**Hand-over after the customer visit: foam carving router**

The customer carves large EPS blocks and wooden casting moulds. Today they turn the block by hand to reach its sides. They need a four-axis CNC router whose spindle swings through 180 degrees, from level on one side through upright to level on the other. We expect to sell 30 a year, at a middle price.

**Work**
- Travel: 4000 mm long, 2000 mm across, 900 mm high.
- Blocks up to 800 mm high, and up to 24 kN spread over the table.
- Speeds: 30 m/min along and across, 15 m/min vertically, 120 degrees/s in swing.
- 300 N at the cutter when roughing. Finished surfaces within 0.5 mm.
- Usual tool: 16 mm ball-nosed cutter standing 150 mm out of its collet, at up to 24,000 rpm. Holder and cutter weigh up to 5 kg.

**Must fit**
- The customer's ISO 30 tool holders, and their clamps with DIN 508 M8 nuts for 10 mm slots.
- A control cabinet that stands apart and is supplied separately. The machine must unplug from it for transport.
- 380 V three-phase with 20 kVA available, and air at 6 bar.

**Site**
- Floor space 3.6 x 6.0 m, including everything that moves. Clear height 4.0 m.
- Floor limit 6.5 t for the empty machine. The floor is ordinary workshop concrete and not flat.
- Foam dust everywhere, two shifts. Nobody will grease points by hand.
- Emergency stop within reach at each corner, to IEC 60204-1. The customer fences the cell, and the gate must be able to stop the machine.

# The design

## What the cutter asks for

At 300 N on an 8 mm radius the cutter needs 2.4 N m, which is 6.0 kW at 24,000 rpm. A bought 9 kW air-cooled ISO 30 spindle covers that.

300 N at the tip bends the cutter itself by about 0.5 mm (300 x 150³ / 3EI, taken as a plain 16 mm bar; its flutes add to that). The 0.5 mm target therefore belongs to light finishing passes.

I ramp at 2.5 m/s², which stops 30 m/min in 50 mm. My estimate of moving mass, with the motor rotors reflected, is 1240 kg along and 520 kg across.

## The block stays still

| Choice | Taken | Rejected, and why |
|---|---|---|
| Long axis | Bridge on two fixed walls | Moving table: a 4 m table travelling 4 m needs over 8 m of floor |
| Bridge support | Rails on the wall tops | Tall legs on floor rails: the legs move too, and the drives pull over a metre below the beam |
| Long drive | Rack on each wall | 32 mm ball screw 4.2 m long: whirls near 240 rpm, but 500 mm/s at 10 mm lead needs 3000 |
| Swing | Spindle on one side of a pivot | Fork round the spindle: a second bearing and arm beside the work |

The walls stand 2500 mm apart and 4900 mm long. Beyond the 4000 mm travel, that length holds the 530 mm carriages, the dampers and most of the packed bellows, which run out 110 mm over caps at each end.

## Table only as long as the cutter's travel

The table is 4000 mm long, like the travel. Behind it the bridge parks over a 920 mm chip grate of steel tubes.

Twenty-one aluminium extrusions at 110 mm pitch form the clamping slots between them. Their screws lie under a glued PVC facing. Seven cross members carry them. The most loaded takes about 4.4 kN, which gives 6 MPa in a 100 x 200 x 8 tube.

Sixteen levelling feet carry about 520 kg each on average with the table full. Jack screws then bring the rail seats on the walls into one plane before epoxy grout is poured under the walls.

## Force needed and force available

| Axis | Needed | Available |
|---|---|---|
| Y, along | 1240 x 2.5 + 300 = 3.4 kN | Two drives, 3.5 kN rated, 8.9 peak |
| X, across | 520 x 2.5 + 300 = 1.6 kN | 1.75 kN rated, 4.45 peak |
| Z, vertical | 2.2 kN weight + 300 N = 2.5 kN | 3.0 kN rated, 7.8 peak |
| B, swing | 300 N x 0.4 m + 15 N m of tool = 135 N m | 180 N m rated, 530 peak |

X and Y share one drive: an 850 W servo, an 8:1 planetary reducer and a 30-tooth pinion (5.4 x 8 / 0.0239 m x 0.97 = 1.75 kN). With the saddle hard over, the near Y drive needs about 2.1 kN during a ramp. That is above its rating but within its 4.45 kN peak. Friction comes on top, so the X and Y motors' mean load needs a sum too.

Z has a 32 x 10 ball screw and a braked servo. Two 50 mm air cylinders pull 990 N each, so the motor normally carries little weight. It can still lift without air.

All linear axes run on size 30 profile rails. With the ram right down, 300 N at the tip acts 1269 mm below the lower Z blocks, which are 275 mm from the upper ones. The lower pair sees 1.7 kN, and each block is rated 38.7 kN.

The beam is a welded box, 250 x 300 mm over its seats. It sags about 0.05 mm under 370 kg at mid-span. The ram, also a box, bends about 0.03 mm at the tip under 300 N. Blocks and joints add to both.

## A swing without backlash

At 400 mm reach, one arc minute of play is 0.12 mm at the tip. I therefore use a 100:1 strain wave set instead of a worm. Its motor lies inside the ram foot.

A crossed roller bearing carries the head. Its tilting moment of about 165 N m acts like 2.5 kN on the 130 mm track, against 50.9 kN static. Steel blocks stop the swing 5 degrees beyond each end.

## Thirty a year: plate, tube and a few turned parts

| Pieces | Material | Process and what it asks |
|---|---|---|
| Bed, walls, beam, ram | S235 | Laser-cut plate and sawn tube, welded; walls, beam and ram are stress-relieved, then their seats milled 2 or 3 mm deep |
| Carriages, saddle, deck | S235 | Laser-cut; saddle plate and deck ground on both faces, carriages on one |
| Covers, housings, box | DC01, 2 mm | Laser-cut, folded, welded |
| Hub, bearing housing, swing housing | C45 | Turned; mating seats in one chucking where they must run true |
| Motor and spindle plates | 6061-T6 | Sawn or cut plate, bored |
| Table strips | 6063-T6 | Extruded: 2520 m a year pays for a die |
| Rails, racks, screw, reducers, servos, spindle | various | Bought |

The 3 mm milled seats leave a shoulder that aligns each rail and rack.

## Dust, leads and stopping

Bellows cover the X and Y guides. Z has block wipers and capped rail screws only. A central oiler feeds 20 points: 16 blocks, three pinions and the ball nut.

Three drag chains carry the leads: outside the left wall, behind the bridge, and in an arch over the Z motor. They start at a sealed box with three differently coded sockets, so the cabinet unplugs.

Each end post has a stop button. The loop runs through the signal socket to the cabinet's safety relay, where the gate contact joins it. The drives brake under power before they lose torque. The Z and B brakes then hold.

## Order of building, and service

1. Weld and level the bed. Set, grout and dowel the walls, then fit the tie beam and table.
2. Fit the Y rails and carriages. Lower the beam, square it, then ream its dowels.
3. Fit the saddle with its left cheek. Hang the complete ram on that cheek, then draw the right cheek up to its blocks.
4. Line up the ball screw by its nut at both ends of travel, then dowel the head plate.
5. Bolt on the swing unit and spindle. Fit leads, bellows, Y drives and covers.

The hood lifts off without disturbing its tubes. A hatch in the ram reaches the swing motor's plugs. A new Z bearing pair needs its housing height measured again, because the cap must nip the pair by 0.08 mm.

## Check against the brief

| Target | Verdict |
|---|---|
| 4000 x 2000 x 900 mm | Met upright. **Missed with the spindle level:** X shrinks to 1835 mm (1000 + 835) so that the cutter clears the walls. The controller counts the reach only towards the wall the cutter points at; counted towards both, it would leave 1670 mm. The last 165 mm stay missed, with the tip past the table's edge: walls 330 mm further apart would give them but leave 30 mm of floor width for plugs, so the customer must be asked. |
| 180 degree swing | Met: stops stand at -5 and 185 degrees |
| 800 mm blocks | Met: 910 mm under an upright cutter |
| 24 kN on the table | Met: 6 MPa in the worst member, which yields at 235 |
| Speeds | Z and B met on paper (1500 and 2000 rpm, motors rated 1500 and 3000); X and Y to be tested. 30 m/min turns their motors at 1600 rpm, just above the 1500 rpm at which 850 W gives 5.4 N m, and the near Y drive uses its peak force in ramps |
| 300 N, 5 kg tool | Met at steady feed: X 0.3 of 1.75 kN, Z 2.5 of 3.0, B 135 of 180 N m; Z blocks 1.7 of 38.7 kN |
| 0.5 mm finish | To be tested |
| ISO 30, M8 clamps | Met by taper and slots (10 mm wide, 17 mm below); the customer's pull studs must be matched |
| 24,000 rpm with the usual tool | Spindle speed met; the tool to be tested. A plain 16 mm bar standing out 150 mm, held rigidly, vibrates at about 510 Hz (0.56 / L² x √(EI/m)). Flutes and a real holder lower that towards the 400 Hz of full speed, or below it. The controller caps this cutter's speed below the frequency that a tap test finds; the tap test is still to be made. Two flutes strike at 510 Hz near 15,300 rpm already, so that band must be barred. If 24,000 rpm is missed, the customer needs a shorter or carbide cutter |
| 3.6 x 6.0 m floor | Met: about 3.24 m, leaving 0.36 m for plugs, and 5.35 m with the spindle's conduit at the front end |
| 4.0 m height | Met: 3.5 m at the Z chain with the ram up |
| 6.5 t | Met by estimate: 5.8 t |
| Uneven floor | Provided for: the feet adjust about 15 mm up and 25 mm down |
| 20 kVA, 6 bar | Power open: the estimated 14 kW needs a power factor above 0.7, so the cabinet's input current must be calculated. Air met: cylinders sized at 6 bar |
| Separate cabinet | Met: three coded sockets |
| Dust, no hand greasing | Oiling met; Z guides in dust to be tested; two-shift life of strain wave set and bellows not shown, hours to be worked out |
| Emergency stop | Four buttons and their loop provided; the gate connects at the cabinet's relay; stopping to IEC 60204-1 to be tested; the spindle's 2 s run-down decides the gate's lock |
| Middle price | Not costed |

Weak spots still open, to be put to the customer:
- With the spindle level, the cutter's axis stays at least 410 mm above the table. Low undercuts need packers under the block, at most 110 mm under an 800 mm one; beyond that, a longer ram and Z travel.
- With the spindle level, the ram stands at most 1000 mm off centre on the side the cutter points away from. Without moving the block, the cutter can therefore enter both sides only up to a width of about 1200 mm, 2 x (1000 - 400). More needs a longer X travel.
- The spindle swings only crosswise, so the front and back faces of a block are still cut from above.
- Deck, saddle plate and left cheek are reamed together, so they are replaced as a set.

Each Y stop has two dampers of 87 J side by side, 174 J together. One on each wall would take the bridge's 155 J, but with the saddle hard over the near stop sees about 94 J, and its drive can push in another 62 J (4.45 kN over the 14 mm stroke), 156 J in all. A single thicker damper would press into the bellows.

Taken as springs, the two push with up to 25 kN (2 x 174 J / 14 mm), 92 mm above the upper screws of their stop plate. That gives about 175 MPa in its 20 mm, where 15 mm would yield at about 310. Eight M8 screws hold it, and the upper ones see about 15 kN each; with four they would see 29. The post's 10 mm wall behind them is not yet calculated. Dampers and stop plates are still to be tested.

The X and Z dampers cannot take their drives' peak push: X would come to 127 J (520 x 0.5² / 2 + 62) against 87 J, and on Z the push alone would be 94 J (7.8 kN x 12 mm) against 46 J. These two drives are therefore set to lose their torque as soon as they pass their travel, 7 mm ahead of the dampers. The Z brake is set to drop at the same moment, because the ram would sink without torque. X then brings 65 J; Z's figure, with screw and rotor turning, must be found before release. This is still to be tested too.

design.py (build123d, millimetres) builds the pieces and their assembly, and ends with product, the parts list, where each made piece names the folder of its shop programs. Its other words: bodies: what moves as one, the first standing still; joins: how the copies of a body hold; joints: a tree, each at 0 in the pose drawn; couples: gears, screws, belts and cables; cables: drawn only; order: each copy with the way it comes from, and how far; show: about six seconds of the product at work; slings: cloth or cord fast to two bodies; carries: the load of its use; yearly: how many are made in a year; spec: the ratings, loads, sizes and flows of such a product; drives: what moves each axis; tools: tool points with their payload; unit: two parts of one bought reducer or screw; tolerances: datums, sizes and fits that matter, by piece. Part 1 of 5:

FILE: design.py
"""Four-axis foam carving router: a bridge on two walls (Y), saddle (X), ram (Z) and a spindle that swings 180 degrees (B)."""
import itertools
import math
from collections import namedtuple
from contextlib import contextmanager

from build123d import *


UP, DOWN, RIGHT, LEFT, BACK, FRONT = (0, 0, 1), (0, 0, -1), (1, 0, 0), (-1, 0, 0), (0, 1, 0), (0, -1, 0)
LOW, HIGH = (Align.CENTER, Align.CENTER, Align.MIN), (Align.CENTER, Align.CENTER, Align.MAX)
SIDES = (-1, 1)


def pair(half, mid=0):
    return [mid - half, mid + half]


def row(pitch, count, mid=0):
    return [mid + pitch * (k - (count - 1) / 2) for k in range(count)]


def grid(*axes):
    """All points of the given x, y and z; each is a number or a list."""
    return list(itertools.product(*(a if isinstance(a, list) else [a] for a in axes)))


def circle(diameter, angles, z):
    """Points on a bolt circle, at the given angles or evenly spaced by their count."""
    angles = [360 / angles * (k + 0.5) for k in range(angles)] if isinstance(angles, int) else angles
    return [(diameter / 2 * math.cos(math.radians(a)), diameter / 2 * math.sin(math.radians(a)), z) for a in angles]


# Metric threads: coarse pitch, clearance hole, counterbore, and the heads (across, high, key) of ISO 4762 and ISO 7380
PITCH = {3: 0.5, 4: 0.7, 5: 0.8, 6: 1, 8: 1.25, 10: 1.5, 12: 1.75, 16: 2, 24: 3}
CLEAR = {3: 3.2, 4: 4.5, 5: 5.5, 6: 6.6, 8: 9, 10: 11, 12: 13.5, 16: 17.5}
SPOTFACE = {5: 10, 6: 11, 8: 15, 10: 18, 16: 34}
CAP_HEAD = {3: (5.5, 3, 2.5), 4: (7, 4, 3), 5: (8.5, 5, 4), 6: (10, 6, 5), 8: (13, 8, 6), 10: (16, 10, 8), 12: (18, 12, 10), 16: (24, 16, 14)}
BUTTON_HEAD = {5: (9.5, 2.75, 3), 6: (10.5, 3.3, 4)}
FINE = 1  # pitch of the M12 switches
LEAD_IN = 0.5
EDGE_BREAK = 0.3  # pieces within a hand's reach that are too large to tumble have their cut edges dressed by hand
DRAW = 0.5  # a shaft ends so far short of the hub that its screw clamps
GRIND, REAM_STOCK = 0.5, 0.15  # stock on the ground faces of loose plates, and a side for a reamer
# Weldments are stress-relieved and straightened to 2, then a gantry mill sinks their seats so deep, which leaves a datum shoulder beside each.
SEAT, SHORT_SEAT = 3, 2
SHEET, TRAY_T, BRACKET_T = 2, 3, 6
DOWEL = 12

Y_TRAVEL, X_TRAVEL, Z_TRAVEL, B_TRAVEL = 4000, 2000, 900, 180
BRIDGE_Y, SADDLE_X, RAM_RISE = 3330, -700, 210  # middle of the end housings; middle of the saddle; travel left upward
Y_SHIFT = 85  # the middle of the Y travel lies so far behind the walls' middle, which keeps the cutter over the table

# Bed
LENGTH = 4900
FRAME_TOP, FRAME_H = 320, 200
SILL_W, SILL_WALL, SILL_X = 300, 12, 1320
MEMBER_W, END_MEMBER_W, MEMBER_WALL, MEMBER_CAP = 100, 120, 8, 3
MEMBER_L = 2 * SILL_X - SILL_W
FEET, FOOT_PAD, FOOT_PAD_T = row(660, 8), 120, 25
FOOT_BASE, FOOT_H, FOOT_THREAD = 140, 135, 24
STRIP_PITCH, STRIP_COUNT, STRIP_H, STRIP_WALL, STRIP_AHEAD = 110, 21, 25, 3, 40
SLOT_W, SLOT_UNDERCUT, SLOT_CHAMBER, SLOT_LIP = 10, 17, 8, 5  # T-slots DIN 650 size 10, for DIN 508 M8 nuts
STRIP_CHANNEL, STRIP_FLOOR = 18, 6  # the screws lie in a channel under the facing
STRIP_L, STRIPS = Y_TRAVEL, row(STRIP_PITCH, STRIP_COUNT)
FACING_W, FACING_T = STRIP_PITCH - SLOT_W, 5
# The bridge parks behind the table, over a chip grate of steel tube that lies lower than the table; T-nuts go in through the gap between the two.
GRATE_W, GRATE_H, GRATE_WALL, GRATE_GAP, GRATE_ACCESS = 100, 20, 2, 20, 18
GRATE_L = LENGTH + STRIP_AHEAD - STRIP_L - GRATE_GAP
TABLE_Y, GRATE_Y = (STRIP_L - LENGTH) / 2 - STRIP_AHEAD, (LENGTH - GRATE_L) / 2  # their middles, from the middle of the length
STRIP_SCREWS, GRATE_SCREWS = row(640, 7, 50), pair(220)  # from those middles, each row on a cross member
MEMBERS = [TABLE_Y + y for y in STRIP_SCREWS] + [GRATE_Y + y for y in GRATE_SCREWS]

# Walls
WALL_IN, WALL_T, WALL_TOP = 1250, 220, 1430
WALL_X, WALL_OUT = WALL_IN + WALL_T / 2, WALL_IN + WALL_T
LEDGE, WALL_FOOT_T, GROUT_T, JACK_L = 40, 20, 6, 25
WALL_FOOT_W, WALL_FOOT_X, WALL_BASE = WALL_T + LEDGE, WALL_X - LEDGE / 2, FRAME_TOP + GROUT_T + WALL_FOOT_T
WALL_BOLTS_X, WALL_BOLTS_Y, WALL_DOWELS_Y = [1230, 1410], pair(500) + pair(1500) + pair(2150), pair(1850)
WALL_JACKS_Y = [y - math.copysign(40, y) for y in WALL_BOLTS_Y]
END_POST_WALL, TOP_BEAM_WALL, POST_CAP_T = 10, 10, 6
END_POST_L, END_POST_Y, TOP_BEAM_L = WALL_TOP - POST_CAP_T - WALL_BASE, (LENGTH - WALL_T) / 2, LENGTH - 2 * WALL_T
POST_W, POST_D, POST_WALL, POSTS = 200, 100, 6, row(1000, 5)
POST_L, POST_X = WALL_TOP - WALL_T - WALL_BASE, WALL_IN + SHEET + POST_W / 2
SEAM = 5
PANEL_EDGE, PANEL_ROWS = 25, row(370, 3, POST_L / 2)  # outer panels
TIE_W, TIE_H, TIE_WALL, TIE_FLANGE_W, TIE_FLANGE_T, TIE_SHIM_T = 100, 200, 6, 180, 15, 3
TIE_L, TIE_FLANGE_H, TIE_BOLTS = 2 * (WALL_IN - TIE_SHIM_T - TIE_FLANGE_T), TIE_H + 16, (pair(72), pair(70))
TIE_Z = WALL_TOP - TIE_FLANGE_H / 2

# Size 30 profile rails and blocks
RAIL_W, RAIL_H, RAIL_WAIST, RAIL_PITCH, RAIL_SINK = 28, 26, 20.5, 80, 12
BLOCK_W, BLOCK_H, BLOCK_GAP, BLOCK_L, BLOCK_STEEL, BLOCK_HOLES = 60, 45, 6, 97.4, 70, 20
BLOCK_PORT, RAIL_CAP_T = 35.5, 3.5
X_RAIL_L, Z_RAIL_L = 2400, 1360
Y_RAIL_L = 2 * X_RAIL_L  # comes as two butted lengths
# Helical racks and pinions, module 1.5, transverse pitch 5
RACK_W, RACK_LINE, RACK_HOLE, RACK_PITCH, RACK_SINK = 17, 15.5, 7, 125, 7
PINION_FEED = 30 * 5
PINION_R = PINION_FEED / (2 * math.pi)
X_RACK_L = 17 * RACK_PITCH  # laid from lengths of 1000 with a gauge rack
Y_RACK_L = 2 * X_RACK_L
RACK_OFFSET, RACK_PINS = PINION_R + RACK_LINE - RACK_HOLE, pair(4.5 * RACK_PITCH)  # from the pinion's axis to the rack's screws; its pins lie midway between screws
# A dog marks home and starts the braking ramp: 50 from 500 mm/s on X and Y, 13 from 250 mm/s on Z.
DOG_W, DOG_H, DOG_L, DOG_LAP, Z_DOG_LAP, DOG_SCREWS = 20, 10, 100, 60, 15, [55, 85]
SWITCH_L, SWITCH_GAP = 80, 2
BUFFER_D, BUFFER_H, BUFFER_STROKE, BUFFER_BULGE, BUFFER_STUD, OVERRUN = 34, 30, 14, 43, 10, 7
Z_BUFFER_D, Z_BUFFER_H, Z_BUFFER_STROKE, BUFFER_POST_D, Z_POST_L = 28, 26, 12, 30, 30

# Guides and covers on the wall tops
COVER_W, COVER_TOP = 236, 1548
GUIDE_X = WALL_IN + COVER_W / 2
RAIL_BED_T, Y_RAILS = 15 - SEAT, pair(72)
RAIL_BED_Y, RACK_BED_Y = (-19, 16), (-12, 8)  # flat bars, across the line of their screws, with the shoulder on the low side
BEDS_W = 2 * (Y_RAILS[1] + RAIL_BED_Y[1])
SEAT_Z = WALL_TOP + RAIL_BED_T
# A fold opens to twice its pleat less 8, and shuts to 2.26: eight plies of 0.22 at its corners and a stiffener of 0.5, drawn as one cloth
Y_PLEAT, X_PLEAT, Y_FOLDS, X_FOLDS, FOLD_SHUT, CLOTH, CUFF = 28, 21, 92, 75, 2.26, 1, 4
BELLOWS_FRAME_T, BELLOWS_FOOT, BELLOWS_LEDGE_W, BELLOWS_LEDGE_T = 4, 16, 25, 3
CORNER_OUT, CORNER_LOW, CORNER_BRIM = 110, 1330, 20  # the bellows run out over the corner caps, and pack there
STOP_T, STOP_LOW, STOP_TONGUE, STOP_BOLTS = 20, 1355, 160, (row(50, 4), [1378, 1405])
CORNER_SCREWS, CORNER_SIDE_Z = (row(90, 3), 11), [1375, 1415]
HOUSING_L, CARRIAGE_ENDS, CARRIAGE_T, Y_BLOCKS = 600, {-1: -300, 1: 230}, 25 - GRIND, [-250, 180]
DRIVE_RISE = BLOCK_H + CARRIAGE_T  # from a rack's seat to its motor plate
CARRIAGE_TOP = SEAT_Z + DRIVE_RISE
SWITCH_REACH = DRIVE_RISE + RAIL_BED_T - DOG_H - SWITCH_GAP
Y_COVER_SCREWS, Y_BUFFERS, Y_BUFFER_Z = pair(105), pair(24), 67  # two dampers at each stop, which bulge without touching
Y_DRIVE, Y_SWITCH = -218, 195  # from the housing's middle, midway between the rails
SKIRT_X, SKIRT_T, SKIRT_H, SKIRT_SCREWS = 111, 10, 50, [-200, 190]
BUFFER_POST_L = {e: (LENGTH - Y_TRAVEL) / 2 - e * (Y_SHIFT + CARRIAGE_ENDS[e]) - BUFFER_H - OVERRUN for e in SIDES}

# Rack drive: 850 W servo on a size 90 planetary reducer
MOTOR_PLATE_L, MOTOR_PLATE_W, MOTOR_PLATE_T, MOTOR_SLOTS, MESH_SET = 190, 130, 12, (pair(80), pair(32)), 4
REDUCER_SQ, REDUCER_H, REDUCER_NECK, REDUCER_PCD, REDUCER_SHAFT, REDUCER_RATIO = 90, 95, 68, 100, 22, 8
NECK_HOLE = 76
SERVO_SQ, SERVO_PILOT, SERVO_PCD, SERVO_FLANGE, SERVO_SHAFT, SERVO_SHAFT_L = 130, 110, 145, 12, 19, 45
SERVO_L, BRAKED_SERVO_L = 137, 173
PINION_LOW, PINION_TOP, PINION_SCREW_Z, REDUCER_SHAFT_L, END_WASHER_D, END_WASHER_T = -68, -20, -40, 36, 28, 3
SHAFT_END = PINION_TOP - REDUCER_SHAFT_L

# Bridge; y from the beam's rail seats, z from its middle
BEAM_AHEAD, BEAM_D, BEAM_H = 80, 250, 300  # its front lies this far ahead of the housing's middle
BEAM_FRONT_T, BEAM_TOP_T, BEAM_FLOOR_T, BEAM_BACK_T, BEAM_END_T, DIAPHRAGM_T = 15, 12, 12, 10, 10, 10
BEAM_ROOF = BEAM_H / 2 - RAIL_BED_T
DIAPHRAGMS, HAND_HOLES = row(480, 6), row(480, 5)
PAD_W, PAD_T, PAD_TOE, PAD_BOLTS, PAD_DOWEL = 80, 25 - SEAT, -42, (pair(60), pair(65, BEAM_D / 2)), -24
BEAM_Y, BEAM_Z = BRIDGE_Y - BEAM_AHEAD, CARRIAGE_TOP + PAD_T + BEAM_H / 2
HOUSING_W, HOUSING_TOP, HOUSING_STEP, HOUSING_NOSE = 342, 1890, 1810, 146
HOUSING_X = WALL_IN + HOUSING_W / 2
BEAM_L = 2 * (WALL_IN + HOUSING_W - SHEET - BEAM_END_T)
HOUSING_SCREWS = (pair(70, BEAM_D / 2), pair(100))
X_RAILS, X_BLOCKS, X_DRIVE, X_SWITCH = pair(120), pair(120), (-80, 100), 40
X_COVER_FRONT, X_COVER_LOW, X_COVER_TOP, X_BUFFER_Y = -69, -166, 196.5, -21
RIB_ARM_Z = 184
X_COVER_SCREWS = [(X_BUFFER_Y, -70), (X_BUFFER_Y, 70), (200, 166)]  # from outside, through the beam's ends
X_EARS_Y, X_EARS_Z, X_LOW_EAR = [-47, 253], 208, (-57, -178)  # ears that stand outside the cloth, on the saddle
STOP_BLOCK_L, STOP_BLOCK_W, STOP_BLOCK_H = 70, 40, 50
BEAM_DUCT = (1535, 150)  # the leads' way through the beam's floor

# Saddle; y from the beam's rail seats, z from its middle
SADDLE_W, SADDLE_T, SADDLE_LOW = 420, 25 - 2 * GRIND, -188
SADDLE_FRONT = -BLOCK_H - SADDLE_T
DECK_T, DECK_BACK, DECK_NOTCH, RIB_T = 25 - 2 * GRIND, 370, (85, 252), 20
DECK_TOP = BEAM_H / 2 + DRIVE_RISE
SADDLE_TOP = DECK_TOP - DECK_T
DECK_BOLTS, DECK_DOWELS, RIBS, RIB_BOLTS_Z, RIB_BOLTS_Y = row(70, 5), pair(105), pair((SADDLE_W - RIB_T) / 2), pair(50), [60, 160]
HOOD_FRONT, HOOD_BACK, HOOD_H, HOOD_SCREWS, HOOD_WAYS_Z = -25, 245, 250, [10, 210], 47
LAMP_AT, OILER_AT, BOARD_AT, REGULATOR_AT = (-187, -48), (-168, 310), (140, 110), (168, 317)
BULKHEAD_H, BULKHEAD_FOOT, BULKHEAD_SCREWS, REGULATOR_SCREWS = 145, 24, (pair(150) + pair(50), HOOD_FRONT + 14), pair(30)
BOARD_L, BOARD_W, BOARD_T, BOARD_HOLES, TERMINALS, STANDOFF_H = 100, 80, 1.6, (pair(45), pair(35)), row(27, 3), 10

# Ram; from the middle of its foot
RAM_FOOT, RAM_W, RAM_D, RAM_L, RAM_AHEAD = 1350, 224, 160, 1400, 350  # width and depth over its seats
RAM_Y = BEAM_D / 2 - RAM_AHEAD
RAM_SIDE_T, RAM_SIDE_D, RAM_WEB_T, RAM_RIB_T, RAM_RIBS, RAM_CAP_T = 15, 150, 12, 8, [420, 900], 20 - SHORT_SEAT
RAM_FLANK, RAM_FACE = RAM_W / 2 + SEAT, RAM_D / 2 + SHORT_SEAT
RAM_IN_W, RAM_IN_D = 2 * (RAM_FLANK - RAM_SIDE_T), 2 * (RAM_FACE - RAM_WEB_T)
HATCH_W, HATCH_H, HATCH_Z, HATCH_LAP = 110, 170, 135, 22
Z_RAIL_Y, Z_BLOCKS = 45, pair(137.5, 83)  # the blocks and cheeks count z from the beam's middle
CHEEK_W, CHEEK_T, CHEEK_TOP, CHEEK_BOLTS, CHEEK_DOWELS = 145 - GRIND, 25 - GRIND, 270, row(90, 4, 30), [-150, 120]
CHEEK_X, CHEEK_Y = RAM_W / 2 + BLOCK_H + CHEEK_T / 2, SADDLE_FRONT - CHEEK_W / 2
RAM_COVER_W, RAM_COVER_FRONT, RAM_COVER_BACK, RAM_COVER_LOW, RAM_COVER_TOP, RAM_COVER_BEVEL = 274, -140, 0, 170, 1750, 30
RAM_COVER_SCREWS = (-40, [260, 780, 1300])
PILLAR_L, PILLAR_THREAD = RAM_COVER_W / 2 - RAM_FLANK - SHEET, 10
CONDUIT_AT, CONDUIT_D, CONDUIT_HOLE, PLUG_PASS = (-15, 660), 34, 40, 60
GLAND_Y, GLAND_SCREWS, GLAND_L = RAM_COVER_FRONT + 2 * SHEET, pair(70), 28

# Z drive: ball screw 32 x 10 and two balance cylinders
SCREW_D, SCREW_LEAD, SCREW_THREAD, SCREW_JOURNAL, SCREW_END, SCREW_Y = 32, 10, 1085, 25, 20, 120
NUT_D, NUT_L, NUT_FLANGE_D, NUT_FLANGE_T, NUT_FLATS, NUT_PCD, NUT_ANGLES = 50, 90, 80, 12, 62, 65, [0, 45, 135, 180, 225, 315]
BEARING_D, BEARING_W, BEARING_LIP = 52, 15, 5  # 6205 and 7205, all with lip seals and greased for life
YOKE_L, YOKE_W, YOKE_T, YOKE_BOLTS = 2 * CHEEK_X + CHEEK_T, 70, 50, pair(18)
YOKE_Z = BEAM_Z + CHEEK_TOP
CYLINDERS, CYLINDER_SQ, CYLINDER_BORE, CYLINDER_COLLAR, CYLINDER_BOLTS, CYLINDER_STROKE = pair(105), 65, 50, 40, 23.25, 1000  # ISO 15552
CYLINDER_L, CYLINDER_CAP, ROD_D, ROD_OUT, ROD_THREAD = CYLINDER_STROKE + 106, 33, 20, 37, 32
LIFT_L, LIFT_W, LIFT_T, LIFT_BOLTS, Z_BUFFER_X = 260, 70, 30, pair(42) + pair(74), 56
Z_END_ROOM = Z_POST_L + Z_BUFFER_H + OVERRUN  # a damper pressed right in leaves 16 under the nut and 24 over its screws
LIFT_Z = YOKE_Z - Z_END_ROOM - RAM_RISE
RAM_TOP = YOKE_Z + YOKE_T + Z_END_ROOM + Z_TRAVEL - RAM_RISE - RAM_FOOT
HEAD_BOLTS, HEAD_DOWELS, LEAD_WAY = (pair(80), pair(45)), [(-80, -20), (80, 20)], (pair(60), (-52, 10))
LIFT_FRONT, LIFT_DROP = RAM_D / 2 - SCREW_Y, ROD_THREAD + 4  # the bracket slides so far up its seat, onto the rods and the bearing
HEAD_PLATE_T, STOOL_W, STOOL_WALL_T, STOOL_WALL_W, STOOL_H, STOOL_FLANGE_T = 20 - 2 * GRIND, 136, 16, 80, 122, 15 - 2 * GRIND
STOOL_WALLS, STOOL_BOLTS = pair((STOOL_W - STOOL_WALL_T) / 2), pair(32)
STOOL_DOWEL = 18
CARTRIDGE_D, CARTRIDGE_FLANGE, CARTRIDGE_PCD, BEARING_CAP_T, BEARING_SHOULDER = 66, 100, 82, 8, 45
CARTRIDGE_H = BEARING_LIP + 2 * BEARING_W
SLEEVE_D, SLEEVE_L, JOURNAL_L, SCREW_END_L = 33, 18, 65, 30
COUPLING_D, COUPLING_L, COUPLING_Z = 55, 66, 68

# Swing head; z runs forward from the ram's front face along the pivot
PIVOT = 100
BASE_H, BASE_T, BASE_BOLTS = 200, 15, (pair(58), pair(84))
SMALL_SQ, SMALL_PILOT, SMALL_PCD, SMALL_FLANGE, SMALL_L, SMALL_SHAFT_L = 80, 70, 90, 8, 144, 35
WAVE_D, WAVE_W, WAVE_PCD, WAVE_TEETH_D, WAVE_CUP, WAVE_RATIO = 135, 17, 120, 101.6, 28.6, 100  # size 40 cup set
WAVE_BOSS, WAVE_BOSS_T, WAVE_BORE, WAVE_BOSS_PCD, WAVE_HUB, WAVE_HUB_OUT = 64, 8.5, 32, 50, 31.4, 7.4
WAVE_Z, WAVE_RELIEF, WAVE_RELIEF_T = BASE_T - 3, 106, 2
CUP_Z, CUP_WASHER_T, CUP_PINS, HUB_DOWELS = WAVE_Z + WAVE_W + WAVE_CUP, 3, [0, 90, 180, 270], [0, 180]
SPRING_PIN_D, SPRING_PIN_L, SPRING_PIN_WALL, SPRING_PIN_CHAMFER, SPRING_PIN_SLOT = 6, 16, 1.2, 1.3, 0.7  # ISO 8752, as fitted
ADAPTER_D, ADAPTER_PILOT, ADAPTER_T, ADAPTER_SCREWS = 132, 100, SMALL_SHAFT_L + DRAW - WAVE_Z - WAVE_W, row(60, 6, 150)
ROLLER_BORE, ROLLER_D, ROLLER_W, ROLLER_TRACK, ROLLER_IN_PCD, ROLLER_OUT_PCD = 80, 165, 22, 124, 97, 148
ROLLER_Z, ROLLER_PILOT = 59, 6
DRUM_D, DRUM_PCD, DRUM_THROAT = 180, 160, 135
SEAL_BORE, SEAL_D, SEAL_W, SEAL_RING_T = 110, 130, 8, 10
HUB_FLANGE_T, HUB_PCD, HUB_PILOT, HUB_PILOT_H = 12, 64, 40, 5
HUB_FACE = ROLLER_Z + ROLLER_W + HUB_FLANGE_T
PLATE_W, PLATE_L, PLATE_T, SPINDLE_BOLTS = 190, 230, 20, (pair(83), row(80, 3))
STOP_PCD, B_OVERRUN, SWING_STOP_W, SWING_STOP_T, SWING_STOP_H = 208, 5, 36, 20, 46
B_SWITCH_PCD, B_SWITCH_ANGLE = DRUM_D + 2 * 18, -40  # a switch needs 18 from its axis to a steel wall
SPINDLE_W, SPINDLE_H, SPINDLE_FRONT, SPINDLE_REAR, SPINDLE_COWL, SPINDLE_FOOT = 142, 145, -115, 110, 158, 12
NOSE_END, GAUGE_LINE, COLLET_END, TAPER_D, TAPER_L = -170, -180, -250, 31.75, 48  # ISO 30, 7:24
CUTTER_D, CUTTER_OUT, COLLET_L, COLLET_THREAD, COLLET_NUT_L, STUD_HEAD = 16, 150, 40, 40, 23, 13  # ER32 to DIN 6499

# Single-line central oiling: four metering blocks feed 16 runner blocks, three pinions and the ball nut
METER_L, METER_W, METER_H, METER_PORT_Z, METER_TOP, METER_OUTLETS, METER_SCREWS = 100, 20, 26, 18, 42, row(14, 5), (pair(42), 5)
SADDLE_METERS, BEAM_METERS, OIL_WAYS_X = (pair(70), -44), (pair(1460), 90), pair(140)
DECK_OIL_WAYS, CARRIAGE_OIL_WAYS, FITTING_L = (pair(10), -35), pair(25), 17
FELT_BODY, FELT_W, FELT_H, FELT_SCREWS, FELT_INLET = pair(10, 52), 32, 40, (pair(9), 52), 18  # from the pinion's axis and the plate's underside

# Drag chains, trays and the connector box
CHAIN_W, CHAIN_H, CHAIN_SIDE, CHAIN_BAR, CHAIN_PITCH, CHAIN_SCREWS, CHAIN_GRIP = 110, 44, 11, 5, 56, pair(35), 20
CHAIN_R, Z_CHAIN_R, CHAIN_SPARE = 140, 280, 60
Y_CHAIN_X, Y_CHAIN_Z, Y_CHAIN_END = -(WALL_IN + COVER_W + 3 + CHAIN_W / 2), 1410, 90
Y_TRAY_W, Y_TRAY_FROM, Y_TRAY_TO, Y_TRAY_Z = 138, 260, 2960, Y_CHAIN_Z - 2 * CHAIN_R - CHAIN_H / 2
Y_TRAY_L, Y_TRAY_MID = Y_TRAY_TO - Y_TRAY_FROM, (Y_TRAY_FROM + Y_TRAY_TO) / 2
Y_TRAY_SCREWS, SERVICE_Z, TRAY_LIP = row(500, 6), 1260, 50
X_CHAIN_Y, X_CHAIN_Z, X_CHAIN_END = 317, SADDLE_TOP - CHAIN_H / 2, 140
X_TRAY_W, X_TRAY_L, X_TRAY_MID, X_TRAY_Z = 128, 2100, 190, X_CHAIN_Z - 2 * CHAIN_R - CHAIN_H / 2
X_TRAY_SCREWS, X_TRAY_SCREW_Z = row(480, 5), -55
Z_CHAIN_Y, Z_CHAIN_END, Z_CHAIN_ARCH, MAST_H = -RAM_FACE + CHAIN_H / 2, 1520, 1740, 380
MAST_Y = RAM_Y + Z_CHAIN_Y + 2 * Z_CHAIN_R + CHAIN_H / 2
MAST_W, MAST_FOOT, MAST_SCREWS = 250, 64, (pair(105), [26, 50])
CHAIN_PLATE_SCREWS = [1330, 1370]
BOX_L, BOX_H, BOX_D, BOX_BACK_T, HAND_ROOM = 400, 290, 150, 4, 120  # ISO 13854: room for a hand under the moving chain
BOX_Y, BOX_Z = Y_TRAY_TO + 30 + BOX_L / 2, Y_CHAIN_Z - CHAIN_H / 2 - HAND_ROOM - BOX_H / 2
BOX_SCREWS, FRAME_EARTH = (row(240, 3, 65), [1305, 1345]), (-40, 1247)
DOOR_Y, DOOR_W, DOOR_H, DOOR_LAP, DOOR_SEAL_T = -70, 180, 210, 28, 3
ENTRY_W, ENTRY_H, ENTRY_T, ENTRY_SPREAD, ENTRY_SCREWS = 112, 50, 14, (1.25, 2), (pair(50), pair(34))
GROMMET_HOLE, AIR_OUTLETS, AIR_SWITCH_X, CLIP_R, CLIP_SCREW = 14, pair(12), -62, 5.3, 11.5
LUG_T, LUG_BARREL, LUG_L, AIR_UNIT_RISE = 1, 5.6, 18.4, 25
SOCKETS, SOCKET_Y, SOCKET_CUT, SOCKET_SCREWS = row(80, 3), 122, (82, 35), (pair(51.5), pair(16))  # size 16B bulkhead housings
SOCKET_KEYS = {"Power": -11, "Encoder": 0, "Signal": 11}  # no plug fits another's socket
AIR_UNIT_Y, AIR_UNIT_Z, AIR_UNIT_SCREWS = 280, 57, pair(35)  # from the box's middle
STOP_LEAD_Z, STOP_WAY, STOP_BUTTON_IN, STOP_BUTTON_Z, STOP_BUTTON_SCREWS, STOP_BOX_W = 1288, (-18, 118), 165, 1150, pair(42), 68
CLIPS, TIE_CLIPS = {-1: [Y_TRAY_MID + y for y in Y_TRAY_SCREWS] + row(400, 3, 4100), 1: row(500, 9, LENGTH / 2)}, row(520, 5)

# The loom in the Y chain: each lead's diameter and finish, its socket, and its lane across the chain and outward
POWER, ENCODER, SIGNAL, SWITCH, AIR = (10, "#e06a10 rubber"), (7, "#2f7d3a rubber"), (9, "grey rubber"), (4, "black rubber"), (8, "#2a6fd0 plastic")
SPINDLE_POWER, EARTH, STOP_LOOP, OIL = (14, POWER[1]), (5, "green-yellow plastic"), (6, "yellow rubber"), (4, "white plastic")
LANES, LAYER = row(11, 8), 7.5
SERVO_LANES = {"Left": (0, LAYER), "Right": (2, LAYER), "Cross": (6, LAYER), "Z": (0, -LAYER), "B": (2, -LAYER)}
Lane = namedtuple("Lane", "kind socket u v")
LOOM = {
    **{f"{name} power": Lane(POWER, 0, LANES[k + 1], v) for name, (k, v) in SERVO_LANES.items()},
    **{f"{name} encoder": Lane(ENCODER, 1, LANES[k], v) for name, (k, v) in SERVO_LANES.items()},
    **{f"{body} earth": Lane(EARTH, 0, LANES[k], 0) for body, k in (("bridge", 0), ("ram", 2), ("saddle", 6))},
    "spindle power": Lane(SPINDLE_POWER, 0, LANES[4] + 2, -LAYER), "spindle signal": Lane(SIGNAL, 2, LANES[5] + 4, -LAYER),
    "spindle air": Lane(AIR, 2, LANES[6] + 3, -LAYER), "balance air": Lane(AIR, 2, LANES[7], -LAYER), "board": Lane(SIGNAL, 2, LANES[5], LAYER),
    "Left switch": Lane(SWITCH, 2, LANES[4] - 2.5, LAYER), "Right switch": Lane(SWITCH, 2, LANES[4] + 2.5, LAYER)}


# ---------------------------------------------------------------- features
Holes = namedtuple("Holes", "kind size at out depth sink pitch blind", defaults=(0, None, False))
Seat = namedtuple("Seat", "out spans")  # what is milled away over it, as x, y and z spans


def plain(diameter, at, out, depth):
    return Holes("plain", diameter, at, out, depth)


def clear(size, at, out, depth):
    return Holes("clear", size, at, out, depth)


def sunk(size, at, out, depth, sink):
    return Holes("sunk", size, at, out, depth, sink)


def tapped(size, at, out, depth, pitch=None, blind=False):
    return Holes("tap", size, at, out, depth, 0, pitch or PITCH[size], blind)


def reamed(diameter, at, out, depth, blind=False):
    return Holes("ream", diameter, at, out, depth, blind=blind)


def bored(diameter, at, out, depth, blind=False):
    return Holes("bore", diameter, at, out, depth, blind=blind)


def width_of(holes):
    return CLEAR[holes.size] if holes.kind in ("clear", "sunk") else holes.size


def pilot_depth(holes):
    return holes.depth + 3 * (holes.pitch or 0)


def drill(table):
    """Cuts a table of holes into the part that is being built."""
    for holes in table.values():
        radius = width_of(holes) / 2
        with Locations(*[Plane(point, z_dir=holes.out).location for point in holes.at]):
            Cylinder(radius, holes.depth, align=HIGH, mode=Mode.SUBTRACT)
            if holes.sink:
                Cylinder(SPOTFACE[holes.size] / 2, holes.sink, align=HIGH, mode=Mode.SUBTRACT)
            if holes.kind == "tap" and holes.blind:
                Cylinder(radius - holes.pitch / 2, pilot_depth(holes), align=HIGH, mode=Mode.SUBTRACT)
            if holes.kind == "ream" and holes.blind:
                with Locations((0, 0, -holes.depth)):  # the drill's point
                    Cone(0, radius - REAM_STOCK, 0.6 * (radius - REAM_STOCK), align=HIGH, mode=Mode.SUBTRACT)
            if holes.kind in ("ream", "bore"):
                Cone(radius - 1, radius + LEAD_IN, 1 + LEAD_IN, align=HIGH, mode=Mode.SUBTRACT)


def block(xs, ys, zs, mode=Mode.ADD):
    with Locations(tuple((a + b) / 2 for a, b in (xs, ys, zs))):
        Box(*(abs(b - a) for a, b in (xs, ys, zs)), mode=mode)


def sink(seat):
    block(*seat.spans, Mode.SUBTRACT)


def disc(diameter, z0, z1, mode=Mode.ADD):
    with Locations((0, 0, (z0 + z1) / 2)):
        Cylinder(diameter / 2, abs(z1 - z0), mode=mode)


def patch(us, vs, radius=0, mode=Mode.ADD):
    with Locations((sum(us) / 2, sum(vs) / 2)):
        if radius:
            RectangleRounded(abs(us[1] - us[0]), abs(vs[1] - vs[0]), radius, mode=mode)
        else:
            Rectangle(abs(us[1] - us[0]), abs(vs[1] - vs[0]), mode=mode)


def outline(corners, mode=Mode.ADD):
    turning = sum(a[0] * b[1] - a[1] * b[0] for a, b in zip(corners, [*corners[1:], corners[0]]))
    Polygon(*(corners if turning > 0 else corners[::-1]), align=None, mode=mode)


def both_halves(half):
    return [*half, *[(-u, v) for u, v in reversed(half)]]


def turned(profile, mode=Mode.ADD):
    """Revolves (diameter, z) corners about z."""
    with BuildSketch(Plane.XZ) as section:
        outline([(d / 2, z) for d, z in profile])
    revolve(section.sketch, axis=Axis.Z, mode=mode)


def hexagon(flats, z0, z1, mode=Mode.ADD):
    with BuildSketch(Plane.XY.offset(z0)) as section:
        RegularPolygon(flats / 2, 6, major_radius=False)
    extrude(section.sketch, amount=z1 - z0, mode=mode)


def box_tube(plane, width, height, wall):
    with BuildSketch(plane) as section:
        RectangleRounded(width, height, 2 * wall)
        RectangleRounded(width - 2 * wall, height - 2 * wall, wall, mode=Mode.SUBTRACT)
    return section.sketch


def beside(corners, thickness):
    """The line that runs one thickness to the left of the given one."""
    points = [Vector(*c) for c in corners]
    left = [Vector(0, 0, 1).cross(b - a).normalized() for a, b in zip(points, points[1:])]
    moved = [p + (a + b) * (thickness / (1 + a.dot(b))) for p, a, b in zip(points, [left[0], *left], [*left, left[-1]])]
    return [(p.X, p.Y) for p in moved]


def round_bends(section, corners, thickness, outer):
    for a, b, c in zip(corners, corners[1:], corners[2:]):
        to_left = (b[0] - a[0]) * (c[1] - b[1]) > (b[1] - a[1]) * (c[0] - b[0])
        fillet(section.vertices().sort_by_distance((*b, 0))[0], thickness * (2 if to_left == outer else 1))


def folded(plane, corners, thickness):
    """The section of a folded sheet that lies left of the corners; inside radius one thickness."""
    inner = beside(corners, thickness)
    with BuildSketch(plane) as section:
        outline([*corners, *reversed(inner)])
        round_bends(section, corners, thickness, True)
        round_bends(section, inner, thickness, False)
    return section.sketch


def lining(plane, corners, thickness):
    """The face that closes the end of a folded sheet."""
    inner = beside(corners, thickness)
    with BuildSketch(plane) as section:
        outline(inner)
        round_bends(section, inner, thickness, False)
    return section.sketch


def break_edges(sheet):
    """Chamfers the cut edges round both faces of a flat or folded sheet."""
    rims, faces = [], sheet.faces().sort_by(SortBy.AREA)
    for _ in SIDES:
        side = [faces.pop()]
        for face in side:
            for edge in face.edges():
                beyond = next(f for f in sheet.faces() if f != face and edge in f.edges())
                if beyond.normal_at(edge @ 0.5).get_angle(face.normal_at(edge @ 0.5)) > 1:
                    rims.append(edge)
                elif beyond not in side:
                    side.append(beyond)
                    faces.remove(beyond)
    chamfer(rims, EDGE_BREAK)


def break_ends(bar, axis):
    """Chamfers the edges round the two faces of a bar or tube that lie at its ends along the axis."""
    first, *_, last = bar.faces().sort_by(axis)
    chamfer([*first.edges(), *last.edges()], EDGE_BREAK)


# ---------------------------------------------------------------- bed
SILL_HOLES = {
    "wall": tapped(12, grid([x - SILL_X for x in WALL_BOLTS_X], WALL_BOLTS_Y, FRAME_H / 2), UP, SILL_WALL),
    "dowel": reamed(DOWEL, grid(WALL_BOLTS_X[0] - SILL_X, WALL_DOWELS_Y, FRAME_H / 2), UP, SILL_WALL),
    "foot": plain(25, grid(0, FEET, -FRAME_H / 2), DOWN, SILL_WALL)}


def make_sill():
    with BuildPart() as sill:
        extrude(box_tube(Plane.XZ, SILL_W, FRAME_H, SILL_WALL), amount=LENGTH / 2, both=True)
        break_ends(sill, Axis.Y)
        drill(SILL_HOLES)
    return sill.part


VENT_HOLE = {"vent": plain(6, [(0, 0, -FRAME_H / 2)], DOWN, MEMBER_WALL)}
CROSS_MEMBER_HOLES = {"strip": tapped(8, grid(STRIPS, 0, FRAME_H / 2), UP, MEMBER_WALL)}


def make_end_member():
    with BuildPart() as member:
        extrude(box_tube(Plane.YZ, END_MEMBER_W, FRAME_H, MEMBER_WALL), amount=WALL_OUT - MEMBER_CAP, both=True)
        drill(VENT_HOLE)
    return member.part


def make_member_cap():
    with BuildPart() as cap:
        with BuildSketch(Plane.YZ):
            RectangleRounded(END_MEMBER_W, FRAME_H, 2 * MEMBER_WALL)
        extrude(amount=MEMBER_CAP)
    return cap.part


def make_cross_member():
    with BuildPart() as member:
        extrude(box_tube(Plane.YZ, MEMBER_W, FRAME_H, MEMBER_WALL), amount=MEMBER_L / 2, both=True)
        break_ends(member, Axis.X)
        drill(CROSS_MEMBER_HOLES)
    return member.part


FOOT_PAD_HOLES = {"foot": tapped(FOOT_THREAD, [(0, 0, 0)], UP, FOOT_PAD_T)}


def make_foot_pad():
    with BuildPart() as pad:
        with BuildSketch():
            RectangleRounded(FOOT_PAD, FOOT_PAD, 12)
        extrude(amount=-FOOT_PAD_T)
        drill(FOOT_PAD_HOLES)
    return pad.part


# Two neighbours form a T-slot between them, which runs clear from end to end; each is screwed to all seven members under the table.
STRIP_WEB, STRIP_SHELF, STRIP_NECK = (STRIP_PITCH - SLOT_UNDERCUT) / 2, STRIP_PITCH / 2 - 0.5, STRIP_H - SLOT_LIP
SLOT_FLOOR = STRIP_NECK - SLOT_CHAMBER
STRIP_OUTLINE = both_halves([
    (STRIP_WEB, 0), (STRIP_WEB, SLOT_FLOOR - STRIP_WALL), (STRIP_SHELF, SLOT_FLOOR - STRIP_WALL), (STRIP_SHELF, SLOT_FLOOR), (STRIP_WEB, SLOT_FLOOR),
    (STRIP_WEB, STRIP_NECK), (FACING_W / 2, STRIP_NECK), (FACING_W / 2, STRIP_H), (STRIP_CHANNEL / 2, STRIP_H), (STRIP_CHANNEL / 2, STRIP_FLOOR)])
CELL_X, CELL_TOP = (STRIP_CHANNEL / 2 + STRIP_WALL, STRIP_WEB - 4), STRIP_H - 4
STRIP_CELLS = [[(s * CELL_X[0], STRIP_WALL), (s * CELL_X[1], STRIP_WALL), (s * CELL_X[1], CELL_TOP), (s * CELL_X[0], CELL_TOP)] for s in SIDES]
BED_STRIP_HOLES = {"screw": clear(8, grid(0, STRIP_SCREWS, STRIP_FLOOR), UP, STRIP_FLOOR)}


def make_bed_strip():
    with BuildPart() as strip:
        with BuildSketch(Plane.XZ):
            outline(STRIP_OUTLINE)
            for cell in STRIP_CELLS:
                outline(cell, Mode.SUBTRACT)
        extrude(amount=STRIP_L / 2, both=True)
        break_ends(strip, Axis.Y)
        drill(BED_STRIP_HOLES)
    return strip.part


def make_strip_facing():
    with BuildPart() as facing:
        Box(FACING_W, STRIP_L, FACING_T, align=LOW)
    return facing.part


GRATE_BAR_HOLES = {
    "access": plain(GRATE_ACCESS, grid(0, GRATE_SCREWS, GRATE_H / 2), UP, GRATE_WALL),
    "screw": clear(8, grid(0, GRATE_SCREWS, GRATE_WALL - GRATE_H / 2), UP, GRATE_WALL)}


def make_grate_bar():
    with BuildPart() as bar:
        extrude(box_tube(Plane.XZ, GRATE_W, GRATE_H, GRATE_WALL), amount=GRATE_L / 2, both=True)
        break_ends(bar, Axis.Y)
        drill(GRATE_BAR_HOLES)
    return bar.part


# ---------------------------------------------------------------- walls
WALL_FOOT_HOLES = {
    "bolt": clear(12, grid([x - WALL_FOOT_X for x in WALL_BOLTS_X], WALL_BOLTS_Y, 0), UP, WALL_FOOT_T),
    "jack": tapped(12, grid([x - WALL_FOOT_X for x in WALL_BOLTS_X], WALL_JACKS_Y, 0), UP, WALL_FOOT_T),
    "dowel": reamed(DOWEL, grid(WALL_BOLTS_X[0] - WALL_FOOT_X, WALL_DOWELS_Y, 0), UP, WALL_FOOT_T)}


def make_wall_foot():
    with BuildPart() as foot:
        Box(WALL_FOOT_W, LENGTH, WALL_FOOT_T, align=HIGH)
        break_ends(foot, Axis.Y)
        drill(WALL_FOOT_HOLES)
    return foot.part


def make_grout():
    with BuildPart() as grout:  # as it sets between the wall's foot and the sill, round bolts, jack screws and dowels
        with BuildSketch(Plane.XY.offset(-WALL_FOOT_T)):
            patch((-WALL_FOOT_W / 2, WALL_FOOT_W / 2 - 2 * SILL_WALL), pair(LENGTH / 2))
            for holes in WALL_FOOT_HOLES.values():
                with Locations(*holes.at):
                    Circle(width_of(holes) / 2, mode=Mode.SUBTRACT)
        extrude(amount=-GROUT_T)
    return grout.part


def end_post_holes(outward):
    """The stop plate sits on a post's -y face; outward is the side in x that faces away from the bed."""
    return {
        "stop": tapped(8, grid([x + outward * (GUIDE_X - WALL_X) for x in STOP_BOLTS[0]], -WALL_T / 2, [z - WALL_BASE for z in STOP_BOLTS[1]]), FRONT, END_POST_WALL),
        "button": tapped(5, grid(outward * WALL_T / 2, STOP_BUTTON_IN - WALL_T / 2, [STOP_BUTTON_Z - WALL_BASE + z for z in STOP_BUTTON_SCREWS]), (outward, 0, 0), END_POST_WALL)}


def tie_holes(inward):
    return tapped(10, grid(inward * WALL_T / 2, TIE_BOLTS[0], [TIE_Z - WALL_BASE + z for z in TIE_BOLTS[1]]), (inward, 0, 0), END_POST_WALL)


LEFT_FRONT_POST_HOLES = end_post_holes(-1)
RIGHT_FRONT_POST_HOLES = end_post_holes(1)
LEFT_REAR_POST_HOLES = {**end_post_holes(1), "tie": tie_holes(-1)}
RIGHT_REAR_POST_HOLES = {**end_post_holes(-1), "tie": tie_holes(1)}


def end_post(holes):
    with BuildPart() as post:
        extrude(box_tube(Plane.XY, WALL_T, WALL_T, END_POST_WALL), amount=END_POST_L)
        drill(holes)
    return post.part


def make_left_front_post():
    return end_post(LEFT_FRONT_POST_HOLES)


def make_right_front_post():
    return end_post(RIGHT_FRONT_POST_HOLES)


def make_left_rear_post():
    return end_post(LEFT_REAR_POST_HOLES)


def make_right_rear_post():
    return end_post(RIGHT_REAR_POST_HOLES)


def dog_screws(travel, switch, end):
    return [switch + end * (travel / 2 - DOG_LAP + s) for s in DOG_SCREWS]


# The rear caps carry a dog; in the front ones these holes vent the post.
POST_CAP_HOLES = {"dog": tapped(5, grid(GUIDE_X - WALL_X, dog_screws(Y_TRAVEL, Y_SHIFT + Y_SWITCH - END_POST_Y, 1), POST_CAP_T / 2), UP, POST_CAP_T)}


def make_post_cap():
    with BuildPart() as cap:
        with BuildSketch():
            RectangleRounded(WALL_T, WALL_T, 2 * END_POST_WALL)
        extrude(amount=POST_CAP_T / 2, both=True)
        drill(POST_CAP_HOLES)
    return cap.part


WALL_POST_HOLES = {"panel": tapped(5, grid(POST_W / 2, pair(PANEL_EDGE), PANEL_ROWS), RIGHT, POST_WALL)}


def make_wall_post():
    with BuildPart() as post:
        extrude(box_tube(Plane.XY, POST_W, POST_D, POST_WALL), amount=POST_L)
        drill(WALL_POST_HOLES)
    return post.part


def on_top_beam(side, ys, zs):
    return [(side * WALL_T / 2, y - LENGTH / 2, z - WALL_TOP + WALL_T / 2) for y, z in grid(ys, zs)]


def top_beam_holes(side):
    return {
        "dog": tapped(5, grid(side * (GUIDE_X - WALL_X), dog_screws(Y_TRAVEL, Y_SHIFT + Y_SWITCH, -1), WALL_T / 2), UP, TOP_BEAM_WALL),
        "clip": tapped(5, on_top_beam(side, CLIPS[side], STOP_LEAD_Z + CLIP_SCREW), (side, 0, 0), TOP_BEAM_WALL)}


RIGHT_TOP_BEAM_HOLES = top_beam_holes(1)
LEFT_TOP_BEAM_HOLES = {
    **top_beam_holes(-1),
    "tray": tapped(6, on_top_beam(-1, [Y_TRAY_MID + y for y in Y_TRAY_SCREWS], SERVICE_Z), LEFT, TOP_BEAM_WALL),
    "box": tapped(6, on_top_beam(-1, [BOX_Y + y for y in BOX_SCREWS[0]], BOX_SCREWS[1]), LEFT, TOP_BEAM_WALL),
    "earth": tapped(6, on_top_beam(-1, BOX_Y + FRAME_EARTH[0], FRAME_EARTH[1]), LEFT, TOP_BEAM_WALL)}


def top_beam(holes):
    with BuildPart() as beam:
        extrude(box_tube(Plane.XZ, WALL_T, WALL_T, TOP_BEAM_WALL), amount=TOP_BEAM_L / 2, both=True)
        break_ends(beam, Axis.Y)
        drill(holes)
    return beam.part


def make_left_top_beam():
    return top_beam(LEFT_TOP_BEAM_HOLES)


def make_right_top_beam():
    return top_beam(RIGHT_TOP_BEAM_HOLES)


def make_inner_skin():
    with BuildPart() as skin:
        with BuildSketch(Plane.YZ):
            patch(pair(TOP_BEAM_L / 2 + END_POST_WALL), (0, POST_L - SEAM))  # laps the rounded corners of the end posts
        extrude(amount=SHEET)
        break_edges(skin)
    return skin.part


PANEL_L = TOP_BEAM_L / 2
OUTER_PANEL_HOLES = {"screw": clear(5, grid(SHEET, [y + PANEL_EDGE - PANEL_L / 2 for y in POSTS[2:]], [z - POST_L / 2 for z in PANEL_ROWS]), RIGHT, SHEET)}


def make_outer_panel():
    with BuildPart() as panel:
        with BuildSketch(Plane.YZ):
            RectangleRounded(PANEL_L - SEAM, POST_L - 2 * SEAM, 3)
        extrude(amount=SHEET)
        break_edges(panel)
        drill(OUTER_PANEL_HOLES)
    return panel.part


def rail_screws(length):
    return row(RAIL_PITCH, length // RAIL_PITCH)


def rack_screws(length):
    return row(RACK_PITCH, length // RACK_PITCH)


def rack_pins(length):
    return [middle + x for middle in row(X_RACK_L, length // X_RACK_L) for x in RACK_PINS]


# The same bars lie on the beam, and in pairs, end to end, on the walls.
RAIL_BED_SEAT = Seat(UP, (pair(X_RAIL_L / 2), (-RAIL_W / 2, RAIL_BED_Y[1]), (0, SEAT)))
RACK_BED_SEAT = Seat(UP, (pair(X_RACK_L / 2), (-RACK_HOLE, RACK_BED_Y[1]), (0, SEAT)))
RAIL_BED_HOLES = {"rail": tapped(8, grid(rail_screws(X_RAIL_L), 0, 0), UP, RAIL_BED_T)}
RACK_BED_HOLES = {"rack": tapped(5, grid(rack_screws(X_RACK_L), 0, 0), UP, RAIL_BED_T), "pin": reamed(6, grid(RACK_PINS, 0, 0), UP, RAIL_BED_T)}

def seat_bar(ys, seat, holes):
    with BuildPart() as bar:
        block(seat.spans[0], ys, (-RAIL_BED_T, SEAT))
        sink(seat)
        drill(holes)
    return bar.part


def make_rail_bed():
    return seat_bar(RAIL_BED_Y, RAIL_BED_SEAT, RAIL_BED_HOLES)


def make_rack_bed():
    return seat_bar(RACK_BED_Y, RACK_BED_SEAT, RACK_BED_HOLES)


def make_bellows_ledge():
    with BuildPart() as ledge:  # the stiffeners of the folds slide on it, and it shuts the cover from below
        Box(BELLOWS_LEDGE_W, LENGTH + 2 * (CORNER_OUT - 5), BELLOWS_LEDGE_T, align=LOW)
    return ledge.part


TIE_BEAM_HOLES = {"clip": tapped(5, grid(TIE_CLIPS, TIE_W / 2, STOP_LEAD_Z + CLIP_SCREW - TIE_Z), BACK, TIE_WALL)}


def make_tie_beam():
    with BuildPart() as beam:
        extrude(box_tube(Plane.YZ, TIE_W, TIE_H, TIE_WALL), amount=TIE_L / 2, both=True)
        drill(TIE_BEAM_HOLES)
    return beam.part


TIE_FLANGE_HOLES = {"bolt": clear(10, grid(-TIE_FLANGE_T, *TIE_BOLTS), LEFT, TIE_FLANGE_T)}


def make_tie_flange():
    with BuildPart() as flange:
        with BuildSketch(Plane.YZ):
            RectangleRounded(TIE_FLANGE_W, TIE_FLANGE_H, 8)
            Circle(15, mode=Mode.SUBTRACT)  # vents the tube
        extrude(amount=-TIE_FLANGE_T)
        drill(TIE_FLANGE_HOLES)
    return flange.part


TIE_SHIM_HOLES = {"bolt": clear(10, grid(-TIE_SHIM_T, *TIE_BOLTS), LEFT, TIE_SHIM_T)}


def make_tie_shim():
    with BuildPart() as shim:  # cut from the sheet that fills the gap once the walls are set
        with BuildSketch(Plane.YZ):
            RectangleRounded(TIE_FLANGE_W, TIE_FLANGE_H, 8)
        extrude(amount=-TIE_SHIM_T)
        drill(TIE_SHIM_HOLES)
    return shim.part


# The stop plate and the corner cap count z from the wall's top, and y from its end face.
COVER_H, STOP_W = COVER_TOP - WALL_TOP, COVER_W - 2 * SHEET
STOP_PLATE_HOLES = {
    "bolt": clear(8, grid(STOP_BOLTS[0], -STOP_T, [z - WALL_TOP for z in STOP_BOLTS[1]]), FRONT, STOP_T),
    "post": clear(8, grid(Y_BUFFERS, -STOP_T, Y_BUFFER_Z), FRONT, STOP_T),
    **{f"side {s}": tapped(5, grid(s * STOP_W / 2, -STOP_T / 2, [z - WALL_TOP for z in CORNER_SIDE_Z]), (s, 0, 0), 12, blind=True) for s in SIDES}}


def make_stop_plate():
    with BuildPart() as plate:  # the bellows passes over its tongue
        block(pair(STOP_W / 2), (-STOP_T, 0), (STOP_LOW - WALL_TOP, 0))
        block(pair(STOP_TONGUE / 2), (-STOP_T, 0), (0, Y_BUFFER_Z + BUFFER_D / 2))
        drill(STOP_PLATE_HOLES)
    return plate.part


CORNER_H = COVER_H + 0.5 + BELLOWS_FRAME_T + SHEET
CORNER_FOLD = [(CORNER_BRIM - CORNER_OUT, CORNER_H), (-CORNER_OUT, CORNER_H), (-CORNER_OUT, 0), (-SHEET, CORNER_LOW - WALL_TOP)]
CORNER_CAP_HOLES = {"bellows": clear(5, grid(CORNER_SCREWS[0], SHEET - CORNER_OUT + CORNER_SCREWS[1], CORNER_H), UP, SHEET)}
CORNER_CHEEK_HOLES = {"screw": clear(5, grid(SHEET / 2, -STOP_T / 2, [z - WALL_TOP for z in CORNER_SIDE_Z]), RIGHT, SHEET)}


def make_corner_cap():
    with BuildPart() as cap:
        extrude(folded(Plane.YZ, CORNER_FOLD, SHEET), amount=COVER_W / 2, both=True)
        drill(CORNER_CAP_HOLES)
    return cap.part


def make_corner_cheek():
    with BuildPart() as cheek:
        with BuildSketch(Plane.YZ):
            knee, heel = beside(CORNER_FOLD, SHEET)[-2:]
            outline([knee, heel, (heel[0], knee[1])])
            patch((6 - CORNER_OUT, 0), (CORNER_LOW - WALL_TOP, 0), mode=Mode.INTERSECT)
        extrude(amount=SHEET / 2, both=True)
        drill(CORNER_CHEEK_HOLES)
    return cheek.part


def bar_profile(diameter, z0, z1):
    return [(diameter - 2 * LEAD_IN, z0), (diameter, z0 + LEAD_IN), (diameter, z1 - LEAD_IN), (diameter - 2 * LEAD_IN, z1)]


def bore_profile(diameter, z0, z1):
    return [(diameter + 2 * LEAD_IN, z0), (diameter, z0 + LEAD_IN), (diameter, z1 - LEAD_IN), (diameter + 2 * LEAD_IN, z1)]


def ring(outside, inside=None):
    """A turned piece from its outer and inner (diameter, z) lines, both with z rising."""
    turned([*outside, *reversed(inside or [(0, outside[0][1]), (0, outside[-1][1])])])


def buffer_post_holes(length):
    return {"screw": tapped(8, [(0, 0, 0)], DOWN, 18, blind=True), "buffer": tapped(8, [(0, 0, length)], UP, 18, blind=True)}


FRONT_BUFFER_POST_HOLES, REAR_BUFFER_POST_HOLES = (buffer_post_holes(BUFFER_POST_L[e]) for e in SIDES)
Z_BUFFER_POST_HOLES = {"screw": tapped(8, [(0, 0, Z_POST_L)], UP, Z_POST_L)}


def buffer_post(length, holes):
    with BuildPart() as post:
        disc(BUFFER_POST_D, 0, length)
        drill(holes)
    return post.part


def make_front_buffer_post():
    return buffer_post(BUFFER_POST_L[-1], FRONT_BUFFER_POST_HOLES)


def make_rear_buffer_post():
    return buffer_post(BUFFER_POST_L[1], REAR_BUFFER_POST_HOLES)


def make_z_buffer_post():
    return buffer_post(Z_POST_L, Z_BUFFER_POST_HOLES)


# ---------------------------------------------------------------- bridge
def block_screws(middles):
    return [m + h for m in middles for h in pair(BLOCK_HOLES)]


CARRIAGE_HOLES = {
    "block": sunk(8, grid(block_screws(Y_RAILS), block_screws(Y_BLOCKS), 0), UP, CARRIAGE_T, 8.5),
    "motor": tapped(8, grid(MOTOR_SLOTS[0], [Y_DRIVE + y for y in MOTOR_SLOTS[1]], 0), UP, CARRIAGE_T),
    "beam": tapped(16, grid(PAD_BOLTS[0], [y - BEAM_AHEAD for y in PAD_BOLTS[1]], 0), UP, CARRIAGE_T),
    "dowel": reamed(DOWEL, grid(PAD_BOLTS[0], PAD_DOWEL - BEAM_AHEAD, 0), UP, CARRIAGE_T),
    "switch": tapped(12, [(0, Y_SWITCH, 0)], UP, CARRIAGE_T, FINE),
    "oil": plain(14, grid(CARRIAGE_OIL_WAYS, Y_SWITCH, 0), UP, CARRIAGE_T),
    "felt": sunk(5, grid(FELT_SCREWS[0], Y_DRIVE + FELT_SCREWS[1], 0), UP, CARRIAGE_T, 8),
    "skirt": clear(5, grid(pair(SKIRT_X), SKIRT_SCREWS, 0), UP, CARRIAGE_T),
    "lifting eye": tapped(8, grid(0, [-60, 140], 0), UP, CARRIAGE_T),
    "chain": tapped(6, grid(-COVER_W / 2, pair(25, Y_CHAIN_END - CHAIN_GRIP), -CARRIAGE_T / 2), LEFT, 14, blind=True),
    **{f"end {e}": tapped(5, grid(Y_COVER_SCREWS, CARRIAGE_ENDS[e] - e * BELLOWS_FOOT / 2, 0), UP, 12, blind=True) for e in SIDES}}


def make_carriage():
    with BuildPart() as carriage:
        with BuildSketch():
            patch(pair(COVER_W / 2), list(CARRIAGE_ENDS.values()))
            with Locations((0, Y_DRIVE)):
                Circle(NECK_HOLE / 2, mode=Mode.SUBTRACT)
        extrude(amount=-CARRIAGE_T)
        break_edges(carriage)
        drill(CARRIAGE_HOLES)
    return carriage.part


CARRIAGE_SKIRT_HOLES = {"screw": tapped(5, grid(0, SKIRT_SCREWS, 0), UP, 13, blind=True)}


def make_carriage_skirt():
    with BuildPart() as skirt:  # keeps chips and fingers from the blocks and the pinion
        block(pair(SKIRT_T / 2), list(CARRIAGE_ENDS.values()), (-SKIRT_H, 0))
        drill(CARRIAGE_SKIRT_HOLES)
    return skirt.part


MOTOR_PLATE_HOLES = {
    "neck": bored(REDUCER_NECK, [(0, 0, MOTOR_PLATE_T)], UP, MOTOR_PLATE_T),
    "reducer": sunk(6, circle(REDUCER_PCD, 4, 0), DOWN, MOTOR_PLATE_T, 6.5)}
MOTOR_PLATE_SLOTS = clear(8, grid(*MOTOR_SLOTS, MOTOR_PLATE_T), UP, MOTOR_PLATE_T)


def make_motor_plate():
    with BuildPart() as plate:
        with BuildSketch():
            Rectangle(MOTOR_PLATE_L, MOTOR_PLATE_W)
            with Locations(*grid(*MOTOR_SLOTS)):  # the slots set the mesh
                SlotCenterToCenter(MESH_SET, width_of(MOTOR_PLATE_SLOTS), mode=Mode.SUBTRACT)
        extrude(amount=MOTOR_PLATE_T)
        drill(MOTOR_PLATE_HOLES)
    return plate.part


X_STOP = X_TRAVEL / 2 + SADDLE_W / 2 + OVERRUN + BUFFER_H + STOP_BLOCK_W / 2
STOP_BLOCK_BOLTS = pair(22)
BEAM_FRONT_HOLES = {"stop": tapped(8, grid(pair(X_STOP), RAIL_BED_T, STOP_BLOCK_BOLTS), FRONT, BEAM_FRONT_T)}


def make_beam_front():
    with BuildPart() as plate:
        block(pair(BEAM_L / 2), (RAIL_BED_T, RAIL_BED_T + BEAM_FRONT_T), pair(BEAM_H / 2))
        drill(BEAM_FRONT_HOLES)
    return plate.part


BEAM_INSIDE_Y, BEAM_INSIDE_Z = (RAIL_BED_T + BEAM_FRONT_T, BEAM_D - BEAM_BACK_T), (BEAM_FLOOR_T - BEAM_H / 2, BEAM_ROOF - BEAM_TOP_T)
BEAM_BOLTS = ([s * GUIDE_X + x for s in SIDES for x in PAD_BOLTS[0]], PAD_BOLTS[1])
